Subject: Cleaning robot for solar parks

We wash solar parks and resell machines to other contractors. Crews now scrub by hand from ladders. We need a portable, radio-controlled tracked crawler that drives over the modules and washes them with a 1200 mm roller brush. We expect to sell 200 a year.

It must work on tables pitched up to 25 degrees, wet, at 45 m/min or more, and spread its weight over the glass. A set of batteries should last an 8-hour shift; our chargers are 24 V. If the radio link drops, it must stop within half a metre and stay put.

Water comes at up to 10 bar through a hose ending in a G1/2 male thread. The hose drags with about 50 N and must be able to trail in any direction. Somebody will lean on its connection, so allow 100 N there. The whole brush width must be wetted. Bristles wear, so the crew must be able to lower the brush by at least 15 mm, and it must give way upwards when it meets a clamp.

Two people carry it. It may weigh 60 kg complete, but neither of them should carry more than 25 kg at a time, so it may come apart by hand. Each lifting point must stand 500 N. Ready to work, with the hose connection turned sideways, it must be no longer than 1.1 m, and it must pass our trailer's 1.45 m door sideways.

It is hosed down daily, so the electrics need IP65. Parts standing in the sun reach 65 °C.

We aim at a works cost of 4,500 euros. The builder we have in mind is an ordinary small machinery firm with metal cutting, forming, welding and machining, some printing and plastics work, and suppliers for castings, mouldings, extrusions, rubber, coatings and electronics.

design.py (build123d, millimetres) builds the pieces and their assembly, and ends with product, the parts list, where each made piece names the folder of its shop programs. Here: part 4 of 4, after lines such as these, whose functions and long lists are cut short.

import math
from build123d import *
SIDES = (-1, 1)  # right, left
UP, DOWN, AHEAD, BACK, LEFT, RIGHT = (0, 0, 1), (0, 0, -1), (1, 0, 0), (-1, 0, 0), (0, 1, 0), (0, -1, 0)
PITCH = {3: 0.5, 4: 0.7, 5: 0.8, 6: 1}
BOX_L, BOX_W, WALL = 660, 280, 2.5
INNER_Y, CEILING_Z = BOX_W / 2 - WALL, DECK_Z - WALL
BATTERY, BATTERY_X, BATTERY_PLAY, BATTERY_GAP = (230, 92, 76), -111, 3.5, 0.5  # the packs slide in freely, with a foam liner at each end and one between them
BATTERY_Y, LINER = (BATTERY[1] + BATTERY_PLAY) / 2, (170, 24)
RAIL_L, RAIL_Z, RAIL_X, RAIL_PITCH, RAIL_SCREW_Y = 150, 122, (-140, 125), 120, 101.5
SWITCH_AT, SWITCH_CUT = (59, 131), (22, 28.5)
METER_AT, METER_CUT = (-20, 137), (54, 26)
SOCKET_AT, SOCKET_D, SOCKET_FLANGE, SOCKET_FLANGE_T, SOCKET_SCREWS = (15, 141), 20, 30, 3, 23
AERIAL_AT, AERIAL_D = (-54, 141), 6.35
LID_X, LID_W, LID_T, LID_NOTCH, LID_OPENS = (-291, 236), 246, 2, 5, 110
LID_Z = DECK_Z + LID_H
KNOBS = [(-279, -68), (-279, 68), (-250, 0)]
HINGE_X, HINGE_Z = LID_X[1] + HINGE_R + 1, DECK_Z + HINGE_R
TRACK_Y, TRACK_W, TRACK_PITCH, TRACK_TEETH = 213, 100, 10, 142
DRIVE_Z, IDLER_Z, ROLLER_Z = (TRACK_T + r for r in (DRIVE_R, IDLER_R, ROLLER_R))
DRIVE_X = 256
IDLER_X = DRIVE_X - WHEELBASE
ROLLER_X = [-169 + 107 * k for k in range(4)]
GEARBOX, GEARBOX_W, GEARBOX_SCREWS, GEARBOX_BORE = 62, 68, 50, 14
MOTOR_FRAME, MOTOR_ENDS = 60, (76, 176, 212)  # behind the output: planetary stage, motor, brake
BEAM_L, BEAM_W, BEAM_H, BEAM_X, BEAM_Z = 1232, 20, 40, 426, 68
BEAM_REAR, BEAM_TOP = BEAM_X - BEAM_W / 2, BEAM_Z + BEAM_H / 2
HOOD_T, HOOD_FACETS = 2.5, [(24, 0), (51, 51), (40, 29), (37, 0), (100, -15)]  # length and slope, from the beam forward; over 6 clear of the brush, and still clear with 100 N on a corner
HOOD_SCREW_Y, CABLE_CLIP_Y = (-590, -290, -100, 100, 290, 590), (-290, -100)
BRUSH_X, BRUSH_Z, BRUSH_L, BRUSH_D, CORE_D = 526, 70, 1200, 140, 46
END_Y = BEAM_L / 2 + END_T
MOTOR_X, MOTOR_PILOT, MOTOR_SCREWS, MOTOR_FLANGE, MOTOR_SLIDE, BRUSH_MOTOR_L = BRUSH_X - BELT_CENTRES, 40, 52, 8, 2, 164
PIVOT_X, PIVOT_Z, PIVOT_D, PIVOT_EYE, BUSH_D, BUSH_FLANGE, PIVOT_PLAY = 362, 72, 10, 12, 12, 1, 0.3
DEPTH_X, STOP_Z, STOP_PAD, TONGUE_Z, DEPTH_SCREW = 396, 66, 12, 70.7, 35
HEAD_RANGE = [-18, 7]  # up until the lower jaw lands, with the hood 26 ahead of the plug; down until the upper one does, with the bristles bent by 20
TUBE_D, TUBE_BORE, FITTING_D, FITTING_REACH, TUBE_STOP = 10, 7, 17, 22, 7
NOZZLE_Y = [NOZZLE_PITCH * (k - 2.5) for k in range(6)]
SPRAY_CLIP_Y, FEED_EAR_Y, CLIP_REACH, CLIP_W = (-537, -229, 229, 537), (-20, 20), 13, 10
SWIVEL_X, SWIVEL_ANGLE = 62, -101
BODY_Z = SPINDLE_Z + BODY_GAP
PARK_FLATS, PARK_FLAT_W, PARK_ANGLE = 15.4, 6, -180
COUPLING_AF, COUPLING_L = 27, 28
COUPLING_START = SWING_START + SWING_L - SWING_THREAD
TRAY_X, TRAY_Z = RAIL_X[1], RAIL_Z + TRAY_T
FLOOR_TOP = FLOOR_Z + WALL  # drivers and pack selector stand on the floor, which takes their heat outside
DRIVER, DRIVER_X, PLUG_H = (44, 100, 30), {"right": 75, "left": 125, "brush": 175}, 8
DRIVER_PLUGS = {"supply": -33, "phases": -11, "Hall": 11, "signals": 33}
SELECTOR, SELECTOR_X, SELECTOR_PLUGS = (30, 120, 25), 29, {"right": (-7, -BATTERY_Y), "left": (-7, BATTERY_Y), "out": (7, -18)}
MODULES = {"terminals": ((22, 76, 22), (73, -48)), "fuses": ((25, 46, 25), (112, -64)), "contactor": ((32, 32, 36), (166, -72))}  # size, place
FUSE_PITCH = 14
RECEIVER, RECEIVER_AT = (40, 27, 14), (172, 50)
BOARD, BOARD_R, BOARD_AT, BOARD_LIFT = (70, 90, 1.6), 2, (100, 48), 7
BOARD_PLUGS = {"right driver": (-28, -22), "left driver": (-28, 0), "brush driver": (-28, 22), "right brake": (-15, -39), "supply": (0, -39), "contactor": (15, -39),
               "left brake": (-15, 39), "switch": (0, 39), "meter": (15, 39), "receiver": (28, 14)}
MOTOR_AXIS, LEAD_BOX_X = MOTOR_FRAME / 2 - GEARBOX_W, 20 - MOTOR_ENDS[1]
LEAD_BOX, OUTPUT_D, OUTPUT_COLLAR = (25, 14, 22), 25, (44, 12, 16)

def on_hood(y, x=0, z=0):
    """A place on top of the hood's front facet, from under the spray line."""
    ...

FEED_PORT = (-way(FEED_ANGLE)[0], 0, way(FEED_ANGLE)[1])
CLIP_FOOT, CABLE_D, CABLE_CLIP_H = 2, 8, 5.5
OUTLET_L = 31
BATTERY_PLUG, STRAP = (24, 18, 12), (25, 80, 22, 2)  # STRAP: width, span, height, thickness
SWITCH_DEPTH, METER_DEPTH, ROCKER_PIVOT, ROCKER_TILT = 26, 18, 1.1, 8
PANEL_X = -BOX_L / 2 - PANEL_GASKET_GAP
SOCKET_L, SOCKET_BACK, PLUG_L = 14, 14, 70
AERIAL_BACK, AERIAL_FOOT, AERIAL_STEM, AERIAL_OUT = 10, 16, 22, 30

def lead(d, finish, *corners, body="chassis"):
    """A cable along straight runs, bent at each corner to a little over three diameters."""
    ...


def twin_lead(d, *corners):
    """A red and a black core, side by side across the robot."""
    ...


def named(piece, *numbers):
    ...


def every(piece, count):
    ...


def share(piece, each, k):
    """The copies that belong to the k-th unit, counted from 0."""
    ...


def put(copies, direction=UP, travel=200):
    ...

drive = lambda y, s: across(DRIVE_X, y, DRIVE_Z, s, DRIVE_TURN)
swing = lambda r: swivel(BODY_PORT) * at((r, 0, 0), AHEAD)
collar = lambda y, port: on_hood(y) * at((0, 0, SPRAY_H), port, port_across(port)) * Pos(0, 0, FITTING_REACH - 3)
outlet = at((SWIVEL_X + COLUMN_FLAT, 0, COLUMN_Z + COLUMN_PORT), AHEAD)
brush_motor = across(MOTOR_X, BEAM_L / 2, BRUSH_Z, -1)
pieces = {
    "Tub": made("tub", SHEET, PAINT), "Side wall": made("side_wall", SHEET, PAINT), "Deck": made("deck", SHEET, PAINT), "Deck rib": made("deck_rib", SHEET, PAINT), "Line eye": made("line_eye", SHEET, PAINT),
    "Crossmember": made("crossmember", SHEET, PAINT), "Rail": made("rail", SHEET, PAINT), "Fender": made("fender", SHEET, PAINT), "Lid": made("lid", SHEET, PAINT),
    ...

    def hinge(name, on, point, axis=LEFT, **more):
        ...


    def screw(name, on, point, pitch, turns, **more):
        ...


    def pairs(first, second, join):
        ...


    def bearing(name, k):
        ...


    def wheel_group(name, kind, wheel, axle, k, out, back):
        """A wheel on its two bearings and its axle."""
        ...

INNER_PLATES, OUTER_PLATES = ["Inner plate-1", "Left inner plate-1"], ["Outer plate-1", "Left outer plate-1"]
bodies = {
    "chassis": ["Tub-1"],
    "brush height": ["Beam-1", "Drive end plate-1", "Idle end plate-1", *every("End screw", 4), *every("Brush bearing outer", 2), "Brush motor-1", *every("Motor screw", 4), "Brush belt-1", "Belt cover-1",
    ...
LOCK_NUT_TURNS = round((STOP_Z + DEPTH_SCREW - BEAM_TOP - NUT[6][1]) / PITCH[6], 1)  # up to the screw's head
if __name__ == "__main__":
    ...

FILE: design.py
    joints = [
        hinge("brush height", "chassis", (PIVOT_X, 0, PIVOT_Z), range=HEAD_RANGE),
        hinge("brush", "brush height", (BRUSH_X, 0, BRUSH_Z)),
        hinge("brush motor", "brush height", (MOTOR_X, -END_Y, BRUSH_Z)),
        screw("depth screw", "brush height", (DEPTH_X, 0, BEAM_TOP), PITCH[6], (-2, BEAM_TOP - STOP_Z + 4), after={"lock nut": 900}, holds_by=["Lock nut-1", "Tongue-1"], comes_out=True),
        screw("lock nut", "depth screw", (DEPTH_X, 0, BEAM_TOP), PITCH[6], (0, LOCK_NUT_TURNS)),
        *[screw(f"knob {k + 1}", "chassis", (x, y, LID_Z), PITCH[5], (0, 9), comes_out=True) for k, (x, y) in enumerate(KNOBS)],
        hinge("lid", "chassis", (HINGE_X, 0, HINGE_Z), range=[0, LID_OPENS], after={**{f"knob {k}": 9 * 360 for k in (1, 2, 3)}, "swivel": PARK_ANGLE - SWIVEL_ANGLE},
              holds_by=["Hinge base-1", "Hinge leaf-1"]),
        hinge("swivel", "lid", (SWIVEL_X, 0, BODY_Z), UP),
        hinge("main switch", "chassis", (-BOX_L / 2 - ROCKER_PIVOT, *SWITCH_AT), range=[-2 * ROCKER_TILT, 0], holds_by=["Main switch-1", "Switch rocker-1"]),
    ]
    couples = [{"follows": "brush motor", "drive": "brush", "between": ["Pulley-2", "Pulley-1"], "belt": "Brush belt-1"}]
    drives = [{"joint": "brush", "by": ["Brush motor-1", "Brush motor shaft-1"], "rated": 4.3, "peak": 9, "speed": 1800, "brake": False}]

    # The box and the pedestal are TIG welded. Doubler, stiffener and lid posts are bonded all over with acrylic adhesive; gaskets, pad, liners, signs and receiver are self-adhesive.
    # The bearings in acetal wheels have C3 clearance, for their tight seats.
    # Inner plates, gearboxes, arms, stop, ferrules and pedestal are bedded in flange sealant, the drivers in heat paste. The water way's threads, and all
    # screws that have no lock of their own and are not turned by hand, are set in thread sealant, which also locks them. These films are left out
    joins = [
        *pairs(every("Side wall", 2) + every("Crossmember", 2) + ["Deck-1", "Nut bar-1"], ["Tub-1"], "weld"), *pairs(every("Side wall", 2) + every("Deck rib", 2) + ["Line eye-1"], ["Deck-1"], "weld"),
        *pairs(every("Rail", 4), named("Side wall", 1, 2, 1, 2), "weld"), ["Pedestal column-1", "Pedestal flange-1", "weld"],
        *pairs(every("Rail nut", 8), named("Rail", 1, 2, 1, 2, 3, 4, 3, 4), "press"), *pairs(every("Fender nut", 8), named("Side wall", *[1] * 4, *[2] * 4), "press"),
        *pairs(every("Wall nut", 12), named("Side wall", *[1] * 6, *[2] * 6), "press"), *pairs(every("Floor nut", 8) + every("Socket nut", 4), ["Tub-1"], "press"), *pairs(every("Vent", 4), ["Tub-1"], "snap"),
        *pairs(every("Hinge nut", 6) + every("Knob nut", 3), ["Deck-1"], "press"), *pairs(every("Rivet nut", 4), ["Tub-1"], "crimp"),
        *pairs(every("Standoff", 4), ["Tray-1"], "press"), *pairs(every("Lid stud", 12), ["Lid-1"], "press"),
        *pairs(["Lid-1", "Lid stiffener-1", *every("Lid post", 3)], ["Lid doubler-1"], "glue"), *pairs(["Switch gasket-1", "Meter gasket-1"], ["Tub-1"], "glue"),
        ["Gasket-1", "Deck-1", "glue"], *pairs(every("Lift sign", 2), every("Fender", 2), "glue"), ["Battery pad-1", "Tub-1", "glue"], ["Receiver-1", "Tray-1", "glue"], ["Main switch-1", "Tub-1", "snap"], ["Battery meter-1", "Tub-1", "snap"],
        *pairs(every("Battery liner", 3), every("Crossmember", 2) + ["Battery-1"], "glue"), *pairs(every("Wheel hub", 2), every("Drive wheel", 2), "press"),
        *pairs(every("Shaft seal", 2), every("Bearing housing", 2), "press"), *pairs(every("Drive bearing outer", 2), every("Bearing housing", 2), "press"),
        *pairs(every("Drive bearing inner", 2), every("Drive shaft", 2), "press"), *pairs(every("Plate bearing outer", 2), OUTER_PLATES, "press"),
        *pairs(every("Idler bearing outer", 4), named("Idler", 1, 1, 2, 2), "press"), *pairs(every("Roller bearing outer", 16), named("Road roller", *sorted([*range(1, 9)] * 2)), "press"),
        ["Brush bearing outer-1", "Drive end plate-1", "press"], *pairs(every("Brush bearing inner", 2), ["Drive stub-1", "Idle stub-1"], "press"),
        *pairs(["Drive stub-1", "Brush hub-1", "Brush tube-1", "Brush core-1"], ["Brush pin-1"], "press"), *pairs(["Idle stub-1", "Brush hub-2", "Brush tube-1"], ["Idle pin-1"], "press"),
        *pairs(every("Brush hub", 2), ["Brush tube-1"], "press"), *pairs(every("Pivot bush", 2), every("Lug", 2), "press"),
        *pairs(every("Swivel bearing outer", 2), ["Swivel body-1"], "press"),
        *pairs(every("Short spray tube", 2), ["Feed tee-1"], "press"), *pairs(every("Short spray tube", 2), named("Nozzle tee", 2, 3), "press"),
        *pairs(every("Long spray tube", 4), every("Nozzle tee", 4), "press"), *pairs(every("Long spray tube", 4), ["Nozzle elbow-1", "Nozzle tee-1", "Nozzle tee-4", "Nozzle elbow-2"], "press"),
    ]

    normal = tuple(Plane(on_hood(0)).z_dir)
    below = tuple(-v for v in normal)
    under_deck = [[0, 0, 5], [-12, 0, 0], [0, 0, 160]]
    order = [
        put("Tub-1"), put(every("Floor nut", 8), DOWN, 20), put(every("Socket nut", 4), BACK, 20), put("Nut bar-1", BACK, 30),
        *[step for k, s in enumerate(SIDES) for step in ({"group": f"wall {k + 1}", "steps": [put(f"Side wall-{k + 1}"), put(share("Fender nut", 4, k) + share("Wall nut", 6, k), (0, -s, 0), 20)]}, put(f"@wall {k + 1}", (0, s, 0), 50))],
        put(every("Crossmember", 2)),
        *[step for k in range(4) for step in ({"group": f"rail {k + 1}", "steps": [put(f"Rail-{k + 1}"), put(named("Rail nut", k // 2 * 4 + k % 2 + 1, k // 2 * 4 + k % 2 + 3), DOWN, 20)]},
                                              {"put": [f"@rail {k + 1}"], "path": [[0, -14 * SIDES[k % 2], 0], [0, 0, 100]]})],
        {"group": "deck", "steps": [put("Deck-1"), put("Line eye-1", UP, 30), put(every("Hinge nut", 6) + every("Knob nut", 3), DOWN, 20), put(every("Deck rib", 2), DOWN, 30)]}, put("@deck"),
        put(every("Rivet nut", 4), BACK, 30), put(every("Ferrule", 4), UP, 30), put(every("Handle", 2), UP, 30),
        *[{"put": [f"Backing strip-{k + 1}"], "path": [[0, 0, -8], [0, -60 * s, 0], [0, 0, 80]]} for k, s in enumerate(SIDES)],
        *[{"put": share("Handle screw", 2, k), "path": [[0, 0, -20], [0, -60 * s, 0], [0, 0, 80]]} for k, s in enumerate(SIDES)], put(every("Vent", 4), DOWN, 20),
        put(["Switch gasket-1", "Meter gasket-1"], BACK, 20), put(["Main switch-1", "Switch rocker-1"], BACK, 40), put("Battery meter-1", BACK, 40),
        {"group": "socket", "steps": [put("Brush socket-1"), put("Socket O-ring-1", BACK, 20)]}, put("@socket", AHEAD, 40), put(every("Socket screw", 4), AHEAD, 50),
        {"group": "bulkhead", "steps": [put("Aerial bulkhead-1"), put("Aerial O-ring-1", BACK, 20)]}, put("@bulkhead", AHEAD, 40),
        {"put": ["Aerial nut-1"], "path": [[-20, 0, 0], [0, 0, -30], [-150, 0, 0], [0, 0, 110]]}, put("Aerial-1", AHEAD, 20),
        put(every("Arm", 2) + ["Depth stop-1"], AHEAD, 60), put(every("Mount screw", 6), AHEAD, 90),
    ]
    for k, (s, side) in enumerate(zip(SIDES, ("right", "left"))):
        n, out, back, track = k + 1, (0, s, 0), (0, -s, 0), f"{side} track"
        rollers = range(4 * k + 1, 4 * k + 5)
        bodies[track] = [f"{piece}-{n}" for piece in ("Drive wheel", "Wheel hub", "Drive shaft", "Gearbox output", "Gearbox key", "Wheel key", "Shaft circlip", "Wheel circlip", "Drive bearing inner", "Plate bearing inner", "Shaft washer", "Shaft screw")]
        bodies[track] += share("Hub washer", 2, k)
        bodies[f"{side} idler"] = [f"Idler-{n}", *share("Idler bearing outer", 2, k)]
        joints += [hinge(track, "chassis", (DRIVE_X, s * TRACK_Y, DRIVE_Z)), hinge(f"{side} idler", "chassis", (IDLER_X, s * TRACK_Y, IDLER_Z))]
        couples.append({"follows": f"{side} idler", "drive": track, "between": [f"Idler-{n}", f"Drive wheel-{n}"], "belt": f"Track belt-{n}"})
        for number, (r, x) in enumerate(zip(rollers, ROLLER_X), 1):
            name = f"{side} roller {number}"
            bodies[name] = [f"Road roller-{r}", *share("Roller bearing outer", 2, r - 1)]
            joints.append(hinge(name, "chassis", (x, s * TRACK_Y, ROLLER_Z)))
            couples.append({"follows": name, "drive": track, "between": [f"Road roller-{r}", f"Drive wheel-{n}"], "belt": f"Track belt-{n}"})
        # 0.64 N m rated and 1.9 N m peak at the motor, 25:1, 88% efficient; 120 rpm is 52 m/min
        drives.append({"joint": track, "by": [f"Gearbox-{n}", f"Gearbox output-{n}"], "rated": 14, "peak": 41, "speed": 720, "brake": True})
        order += [
            put(f"Fender-{n}", out, 50), put(share("Fender screw", 4, k), out, 140), put(f"Lift sign-{n}", UP, 50),
            {"group": f"{side} housing", "steps": [put(f"Bearing housing-{n}"), put(bearing("Drive", n), back, 30), put(f"Housing circlip-{n}", back, 30), put(f"Shaft seal-{n}", out, 30)]},
            wheel_group(f"{side} idler set", "Idler", f"Idler-{n}", f"Idler axle-{n}", n, out, back),
            *[wheel_group(f"roller set {r}", "Roller", f"Road roller-{r}", f"Roller axle-{r}", r, out, back) for r in rollers],
            {"group": f"{side} wheel", "steps": [put(f"Drive wheel-{n}"), put(f"Wheel hub-{n}", out, 80)]},
            {"group": f"{side} outer plate", "steps": [put(OUTER_PLATES[k]), put(bearing("Plate", n), out, 20), put(f"Tension block-{2 * n}", out, 20), put(share("Block screw", 2, 2 * k + 1), out, 30)]},
            {"group": f"{side} track unit", "steps": [
                put(INNER_PLATES[k]), put(f"@{side} housing", out, 40), put(share("Housing screw", 2, k), out, 30), put(f"Housing O-ring-{n}", back, 20),
                put(f"Tension block-{2 * n - 1}", out, 20), put(share("Block screw", 2, 2 * k), out, 30), put(share("Spacer", 3, k), out, 30), put(share("Spacer screw", 3, k), back, 30),
                put(f"Drive shaft-{n}", out, 110), put(f"Shaft circlip-{n}", back, 80), put(f"Hub washer-{2 * n - 1}", out, 100), put([f"Gearbox key-{n}", f"Wheel key-{n}"], tuple(Plane(drive(0, s)).x_dir), 60),
                put(f"@{side} idler set", out, 150), put(f"Tension screw-{n}", BACK, 60), put([f"@roller set {r}" for r in rollers], out, 150), put(share("Axle screw", 4, k), back, 30)]},
            put(f"@{side} track unit", out, 220), put(share("Wall screw", 6, k), out, 170),
            {"put": [f"{piece}-{n}" for piece in ("Gearbox", "Gearbox output", "Traction motor", "Brake")], "path": [[0, -s * 73, 0], [0, 0, 29], [-110, 0, 0], [0, 0, 120]]},
            put(share("Gearbox screw", 4, k), out, 170), put(f"@{side} wheel", out, 140), put(f"Hub washer-{2 * n}", out, 50), put(f"Wheel circlip-{n}", out, 50),
            {"put": [f"Track belt-{n}", f"Track tread-{n}"], "in_place": "wound"},  # with the box on blocks and the idler slid forward, the endless track is slipped on from the side
            put(f"@{side} outer plate", out, 50), put(share("Plate screw", 7, k), out, 40), put(f"Shaft washer-{n}", out, 20), put(f"Shaft screw-{n}", out, 20),
            put(share("Tension nut", 2, k), out, 20), put(f"Tension rod-{n}", AHEAD, 100),
        ]

    order += [
        {"put": ["Brush driver-1"], "path": under_deck}, put(every("Motor driver", 2) + ["Pack selector-1"]), put(every("Driver screw", 8)),  # their leads are plugged in from above, and led up behind the tray's place
        {"group": "electronics", "steps": [
            put("Tray-1"), put(every("Standoff", 4), DOWN, 20),
            put(["Terminal block-1", "Fuse box-1", "Contactor-1", "Receiver-1"], UP, 50), put(every("Module screw", 6), UP, 50), put("Controller-1", UP, 50), put(every("Board screw", 4), UP, 50)]},
        {"put": ["@electronics"], "path": under_deck}, put(every("Rail screw", 4), UP, 80),
        put("Battery pad-1"), put(every("Battery liner", 2)), put("Battery-1"), put("Battery liner-3"), put("Battery-2"), put(every("Battery bar", 2), UP, 80), put(every("Bar screw", 4), UP, 80), put("Gasket-1", UP, 50),
        {"group": "roller", "steps": [put("Brush tube-1"), put("Brush hub-1", RIGHT, 60), put("Brush hub-2", LEFT, 60), put("Drive stub-1", RIGHT, 60), put("Idle stub-1", LEFT, 60), put("Idle pin-1", AHEAD, 60),
                                      put(["Brush core-1", "Bristles-1"], LEFT, BRUSH_L + 80), put("Brush pin-1", AHEAD, 100), put(bearing("Brush", 2), LEFT, 20), put("Stub circlip-2", LEFT, 20)]},
        {"group": "drive end", "steps": [put("Drive end plate-1"), put(bearing("Brush", 1), LEFT, 20), put(every("Keeper washer", 2), LEFT, 20), put(every("Keeper screw", 2), LEFT, 20)]},
        *[{"group": f"lug {k + 1}", "steps": [put(f"Lug-{k + 1}"), put(f"Pivot bush-{k + 1}", (0, -s, 0), 20)]} for k, s in enumerate(SIDES)],
        {"group": "spray line", "steps": [
            put(["Feed tee-1", *every("Feed collar", 3)]),
            *[step for k, s, tees, tubes, clips in ((1, -1, (2, 1), (2, 1), (2, 1)), (2, 1, (3, 4), (3, 4), (3, 4))) for step in (
                put(f"Short spray tube-{k}", (0, s, 0), 30),
                *[inner for tee, tube, clip in zip(tees, tubes, clips) for inner in (
                    put([f"Nozzle tee-{tee}", *share("Tee collar", 2, tee - 1)], (0, s, 0), 30), put(f"Long spray tube-{tube}", (0, s, 0), 30), put(f"Tube clip-{clip}", (0, s, 0), 130))],
                put([f"Nozzle elbow-{k}", f"Elbow collar-{k}"], (0, s, 0), 30))]]},
        {"group": "hood", "steps": [put("Hood-1"), put("@spray line", normal, 30), put(every("Nozzle", 6), below, 30), put(every("Tube clip screw", 6), normal, 30), put(every("Tube clip nut", 6), below, 30)]},
        {"group": "head", "steps": [
            put("Beam-1"), put(every("Bracket slot nut", 12) + every("Hood slot nut", 6), LEFT, BEAM_L), put(["@lug 1", "@lug 2", "Tongue-1"], BACK, 30), put(every("Bracket screw", 12), BACK, 70),
            put("@drive end", RIGHT, 30), put(share("End screw", 2, 0), RIGHT, 40), put("@roller", LEFT, 60), put("Stub circlip-1", RIGHT, 40),
            put("Idle end plate-1", LEFT, 30), put(share("End screw", 2, 1), LEFT, 40),
            {"put": ["Brush motor-1", "Brush motor shaft-1"], "path": [[0, 45, 0], [-80, 0, 0]]}, put(every("Pulley key", 2), AHEAD, 20),
            put(every("Motor screw", 4), RIGHT, 40), put(every("Pulley", 2), RIGHT, 40), put(every("Pulley screw", 2), AHEAD, 8),
            {"put": ["Brush belt-1"], "in_place": "wound"},  # the endless belt goes on together with its pulleys
            put("Belt cover-1", RIGHT, 50), put(every("Cover screw", 2), RIGHT, 50),
            put("@hood", UP, 100), put(every("Cable clip", 2) + every("Hood washer", 4), UP, 80), put(every("Hood screw", 4) + every("Cable clip screw", 2), UP, 80), put("Lock nut-1", UP, 60), put("Depth screw-1", UP, 60)]},
        put("@head", AHEAD, 150),
        *[step for k, s in enumerate(SIDES) for step in (put(f"Pivot pin-{k + 1}", (0, s, 0), 40), put(f"Pivot washer-{k + 1}", (0, -s, 0), 20), put(f"R-clip-{k + 1}", UP, 60))],
        put("Brush plug-1", AHEAD, 20),
        {"group": "union", "steps": [
            put("Swivel spindle-1"), put(bearing("Swivel", 1), UP, 50), put(["Inner sleeve-1", "Outer sleeve-1"], UP, 40), put(bearing("Swivel", 2), UP, 40),
            put("Spindle circlip-1", UP, 30), put("Swivel O-ring-1", UP, 20), put("Swivel body-1", UP, 60), put("Swivel circlip-1", DOWN, 30)]},
        {"group": "pedestal", "steps": [put("Pedestal flange-1"), put("Pedestal column-1", UP, 20)]},
        {"group": "lid set", "steps": [
            put("Lid-1"), put(every("Lid stud", 12), UP, 20), put("Lid doubler-1", DOWN, 30), put(["Lid stiffener-1", *every("Lid post", 3)], DOWN, 30),
            put(every("Hinge base", 3) + every("Hinge leaf", 3), DOWN, 30), put(every("Lid nut", 12), DOWN, 20),
            put("@pedestal", UP, 20), put(every("Pedestal seal", 4), UP, 60), put(every("Pedestal screw", 4), UP, 60), put(every("Pedestal nut", 4), DOWN, 20), put(["Outlet-1", "Outlet collar-1"], AHEAD, 20), put("@union", UP, 30)]},
        {"group": "middle knob", "steps": [put("Middle knob-1"), put("Knob collar-1", DOWN, 30)]},
        put("@lid set", UP, 60), put(every("Hinge screw", 6), UP, 30), put([*every("Lid knob", 2), "@middle knob"], UP, 30),
        *[put(copy, tuple(Plane(swing(0)).z_dir), 30) for copy in ("Swing tube-1", "Coupling-1", "Hose connector-1")],
    ]

    # Supply: two 24 V packs (21 to 29.4 V, 26 Ah each), each with its own fuse and charge socket, by two 4 mm2 cores to the pack selector.
    #   It connects one pack at a time, both ways, and changes over when that is flat, so the packs never meet; two 4 mm2 cores go on to the terminal block.
    # Drive rail, 24 V, 28 A rated, 40 A fuse: terminal block, fuse, contactor, terminal block, then two 2.5 mm2 silicone cores to each of the three drivers.
    #   Right and left traction motor, 10 A rated, 30 A peak: rear and middle driver; one lead for the phases, one for the Hall sensors.
    #   Brush motor, 8 A rated, 15 A peak: from the contactor by its own 15 A fuse and terminal bar to the front driver, which holds it to these currents (570 N in the belt)
    #   and cuts out at a stall; phases and Hall sensors by the front socket and one 8-core cable along the beam.
    # Control rail, 24 V, 3 A fuse: the terminal block's battery bar, ahead of the contactor, by a 2.5 mm2 core to the fuse; then controller, main switch and back to the minus bar.
    #   Its transistors feed both brakes (0.3 A each) and the contactor's coil (0.1 A); it also feeds the battery meter.
    # Logic rail, 5 V, 1 A, from the controller's converter: microcontroller, receiver, and a 5-core signal lead to each driver. The drivers feed the Hall sensors.
    # Stop: contactor and brakes return through one transistor, held on by a watchdog chip. The remote's stop button clears it by the receiver's own switch output, without
    #   the program; 0.2 s without a good frame (0.17 m at full speed), a hung program or the main switch also drops the contactor and lets the brakes close.
    #   The controller reads that transistor back, and does not start if it fails to open.
    RED, BLACK, GREY = "red rubber", "black rubber", "grey rubber"
    BOARD_Z, LOOM_Z, WAY_Z, RISER_X = TRAY_Z + BOARD_LIFT + BOARD[2], 153, TRAY_Z + 15, 38
    PLUG_Z, SELECTOR_Z, LOW_WAY, HIGH_WAY = FLOOR_TOP + DRIVER[2] + PLUG_H, FLOOR_TOP + SELECTOR[2] + PLUG_H, 96, 110
    (TERMINALS, FUSES, CONTACTOR) = ([x + k * size[0] / 2 for k in SIDES] for size, (x, _) in MODULES.values())  # their rear and front faces
    MAIN_FUSE_Y, BRUSH_FUSE_Y, CONTROL_FUSE_Y, FUSES_SIDE = (MODULES["fuses"][1][1] + y for y in (-FUSE_PITCH, 0, FUSE_PITCH, MODULES["fuses"][0][1] / 2))
    SIDE_WAY = SWITCH_AT[1]  # along the left wall, under the deck's rib and the stiffener's flange
    BATTERY_FRONT, BATTERY_PLUG_Z = BATTERY_X + BATTERY[0] / 2 - BATTERY_PLUG[0] / 2, RAIL_Z + BATTERY_PLUG[2] / 2
    RECEIVER_X, RECEIVER_Z = [RECEIVER_AT[0] + k * RECEIVER[0] / 2 for k in SIDES], TRAY_Z + RECEIVER[2] / 2
    LEADS_X, LEADS_Y, LEADS_Z = DRIVE_X + LEAD_BOX_X, INNER_Y - GEARBOX_W - LEAD_BOX[1] / 2, DRIVE_Z + LEAD_BOX[2] / 2
    MOTOR_LEADS, INSIDE_X = ((6, BLACK, "phases", -1), (3, GREY, "Hall", 1)), BOX_L / 2 - SOCKET_BACK

    def to_board(plug, high=LOOM_Z):
        x, y = (a + b for a, b in zip(BOARD_AT, BOARD_PLUGS[plug]))
        return (x, y, high), (x, y, BOARD_Z)

    def to_driver(name, plug, high):
        return [(DRIVER_X[name], DRIVER_PLUGS[plug], z) for z in (high, PLUG_Z)]

    def to_selector(plug, high):
        x, y = SELECTOR_PLUGS[plug]
        return [(SELECTOR_X + x, y, z) for z in (high, SELECTOR_Z)]

    cables = [
        *[core for s, side in zip(SIDES, ("right", "left")) for core in twin_lead(4.5, (BATTERY_FRONT, s * BATTERY_Y, BATTERY_PLUG_Z), *to_selector(side, BATTERY_PLUG_Z))],
        *twin_lead(4.5, (TERMINALS[0], SELECTOR_PLUGS["out"][1], WAY_Z), *to_selector("out", WAY_Z)),
        *[lead(d, RED, (start, y, WAY_Z), (end, y, WAY_Z)) for d, y in ((5, MAIN_FUSE_Y), (3.6, BRUSH_FUSE_Y)) for start, end in ((TERMINALS[1], FUSES[0]), (FUSES[1], CONTACTOR[0]))],
        lead(5, RED, (160, -56, WAY_Z), (160, -32, WAY_Z), (TERMINALS[1], -32, WAY_Z)),
        *[core for name, y in zip(DRIVER_X, (-33, -49, -65)) for core in twin_lead(3.6, (TERMINALS[0], y, WAY_Z), (RISER_X, y, WAY_Z), (RISER_X, y, LOW_WAY), *to_driver(name, "supply", LOW_WAY))],
        lead(3.6, RED, (TERMINALS[1], CONTROL_FUSE_Y, WAY_Z), (FUSES[0], CONTROL_FUSE_Y, WAY_Z)),
        lead(2, RED, (120, FUSES_SIDE, 146), (120, -20, 146), *to_board("supply", 150)), lead(2, BLACK, (TERMINALS[1], -18, 143), (96, -18, 143), *to_board("supply", 147)),
        lead(3, BLACK, (174, -56, 154), (174, -16, 154), *to_board("contactor", 154)),
        *[lead(3, GREY, *to_board(f"{name} driver", 150)[::-1], *[(RISER_X, to_board(f"{name} driver")[0][1], z) for z in (150, LOW_WAY)], *to_driver(name, "signals", LOW_WAY)) for name in DRIVER_X],
        *[lead(3, BLACK, (DRIVE_X - MOTOR_ENDS[2], s * (INNER_Y + MOTOR_AXIS), DRIVE_Z), (28, s * (INNER_Y + MOTOR_AXIS), DRIVE_Z), (28, s * 72, LOOM_Z), *to_board(f"{side} brake")) for s, side in zip(SIDES, ("right", "left"))],
        *[lead(d, finish, *[(LEADS_X + 6 * k, s * LEADS_Y, z) for z in (LEADS_Z, HIGH_WAY)], *to_driver(side, plug, HIGH_WAY)) for s, side in zip(SIDES, ("right", "left")) for d, finish, plug, k in MOTOR_LEADS],
        *[lead(d, finish, *[(x, SOCKET_AT[0] + 4 * k, SOCKET_AT[1]) for x in (INSIDE_X, 285)], (235, DRIVER_PLUGS[plug], HIGH_WAY), *to_driver("brush", plug, HIGH_WAY)) for d, finish, plug, k in MOTOR_LEADS],
        lead(4, RED, (PANEL_X + SWITCH_DEPTH, *SWITCH_AT), (-282, *SWITCH_AT), (-282, 118, SIDE_WAY), (0, 118, SIDE_WAY), (36, 92, SIDE_WAY), (56, 92, LOOM_Z), *to_board("switch")),
        lead(3, BLACK, (PANEL_X + METER_DEPTH, *METER_AT), (-290, *METER_AT), (-290, 124, SIDE_WAY + 3), (6, 124, SIDE_WAY), (44, 96, SIDE_WAY), (70, 96, LOOM_Z + 6), *to_board("meter", LOOM_Z + 6)),
        *[lead(1.5, finish, (RECEIVER_X[0], 56 + pin_y, RECEIVER_Z), (142, 56 + pin_y, RECEIVER_Z), (142, 56 + pin_y, 154), *[(x, y + pin_y, z) for x, y, z in to_board("receiver", 154)])
          for finish, pin_y in ((BLACK, -3.75), (RED, -1.25), (GREY, 1.25), (GREY, 3.75))],
        lead(2, BLACK, (RECEIVER_X[1], RECEIVER_AT[1], RECEIVER_Z), (215, RECEIVER_AT[1], RECEIVER_Z), (250, AERIAL_AT[0], 128), (300, *AERIAL_AT), (BOX_L / 2 - AERIAL_BACK, *AERIAL_AT)),
    ]
    CLIP_X, CLIP_Z = BEAM_X - CLIP_REACH, BEAM_TOP + HOOD_T + CABLE_CLIP_H
    gland = (brush_motor * Pos(16, 16, -BRUSH_MOTOR_L - 10)).position
    feed = Plane(collar(0, FEED_PORT) * Pos(0, 0, 3))
    cables += [
        {"d": CABLE_D, "finish": BLACK, "through": [
            ["chassis", [BOX_L / 2 + SOCKET_L + PLUG_L, *SOCKET_AT], AHEAD], ["brush height", [452, -22, 130], [0, -0.92, -0.39]],
            *[["brush height", [CLIP_X, y, CLIP_Z], RIGHT] for y in (CABLE_CLIP_Y[1] + CLIP_W, CABLE_CLIP_Y[1] - CLIP_W, CABLE_CLIP_Y[0], CABLE_CLIP_Y[0] - 60)], ["brush height", list(gland), RIGHT]]},
        {"d": TUBE_D, "finish": "black plastic", "through": [
            ["lid", list((outlet * Pos(0, 0, OUTLET_L + 3)).position), AHEAD], ["lid", [215, 0, 217], [0.98, 0, 0.22]], ["chassis", [345, 0, 235], AHEAD],
            ["brush height", [490, 0, 196], [0.87, 0, -0.5]], ["brush height", list(feed.origin), list(-feed.z_dir)]]},
    ]

    product = {
        "name": "Tracked solar panel cleaning robot",
        "yearly": 200,
        "pieces": pieces,
        "bodies": bodies,
        "joins": joins,
        "joints": joints,
        "couples": couples,
        "followers": [{"joint": "brush height", "between": ["Depth screw-1", "Depth stop-1"], "toward": 1}],
        "stops": [{"joint": "lid", "at": LID_OPENS, "between": ["Hinge leaf-1", "Hinge base-1"]},
                  *[{"joint": "brush height", "at": end, "between": ["Tongue-1", "Depth stop-1"]} for end in HEAD_RANGE],
                  {"joint": "lock nut", "at": 360 * LOCK_NUT_TURNS, "between": ["Lock nut-1", "Depth screw-1"]}],
        "drives": drives,
        "rolls": {"along": list(AHEAD), "wheels": [["right track", "Drive wheel-1"], ["left track", "Drive wheel-2"]], "driven_by": "right track"},
        "tools": [{"on": "Brush core-1", "at": [BRUSH_X, 0, 0], "payload_kg": 0}],  # it carries nothing but its brush
        "cables": cables,
        "order": order,
        "show": [
            {"move": {"lock nut": 900}, "seconds": 0.3}, {"move": {"depth screw": -720}, "seconds": 0.6},
            {"move": {"depth screw": 0, "brush": -720}, "seconds": 0.6}, {"move": {"lock nut": 0, "brush": -1080}, "seconds": 0.3, "steady": True},
            {"move": {"right track": 480, "left track": 480, "brush": -3600, "swivel": -60}, "seconds": 2.2, "steady": True},
            {"move": {"right track": 0, "left track": 0, "brush": -6120, "swivel": 0}, "seconds": 2.2, "steady": True},
        ],
        "spec": {
            "grams": 44000,
            "volts": 24, "watts": 670, "run_hours": 8, "ip": 65,  # watts: all three motors at their rating; on level glass it draws about 150
            "flows": [  # up to the water hose, and from it into the two farthest nozzles
                {"of": "water", "bar": 10, "bore": TUBE_BORE, "in": list(swing(COUPLING_START + COUPLING_L + 75).position), "out": list((outlet * Pos(0, 0, OUTLET_L - 3)).position)},
                *[{"of": "water", "bar": 10, "bore": 4, "in": list((collar(0, FEED_PORT) * Pos(0, 0, -3)).position), "out": list(on_hood(y, 0, -HOOD_T - 12).position)} for y in (NOZZLE_Y[0], NOZZLE_Y[5])]],
            "loads": [{"on": "Handle-1", "newtons": 500, "way": list(UP)}, {"joint": "right track", "newton_metres": 14}, {"in": "Swivel body-1", "bar": 10},
                      {"on": "Coupling-1", "newtons": 50, "way": list(Plane(swing(0)).z_dir)}, {"on": "Coupling-1", "newtons": 100, "way": list(DOWN)}],  # the hose's drag; a hand on the tube
            "mates": [["Coupling-1", "G1/2"]],
        },
    }
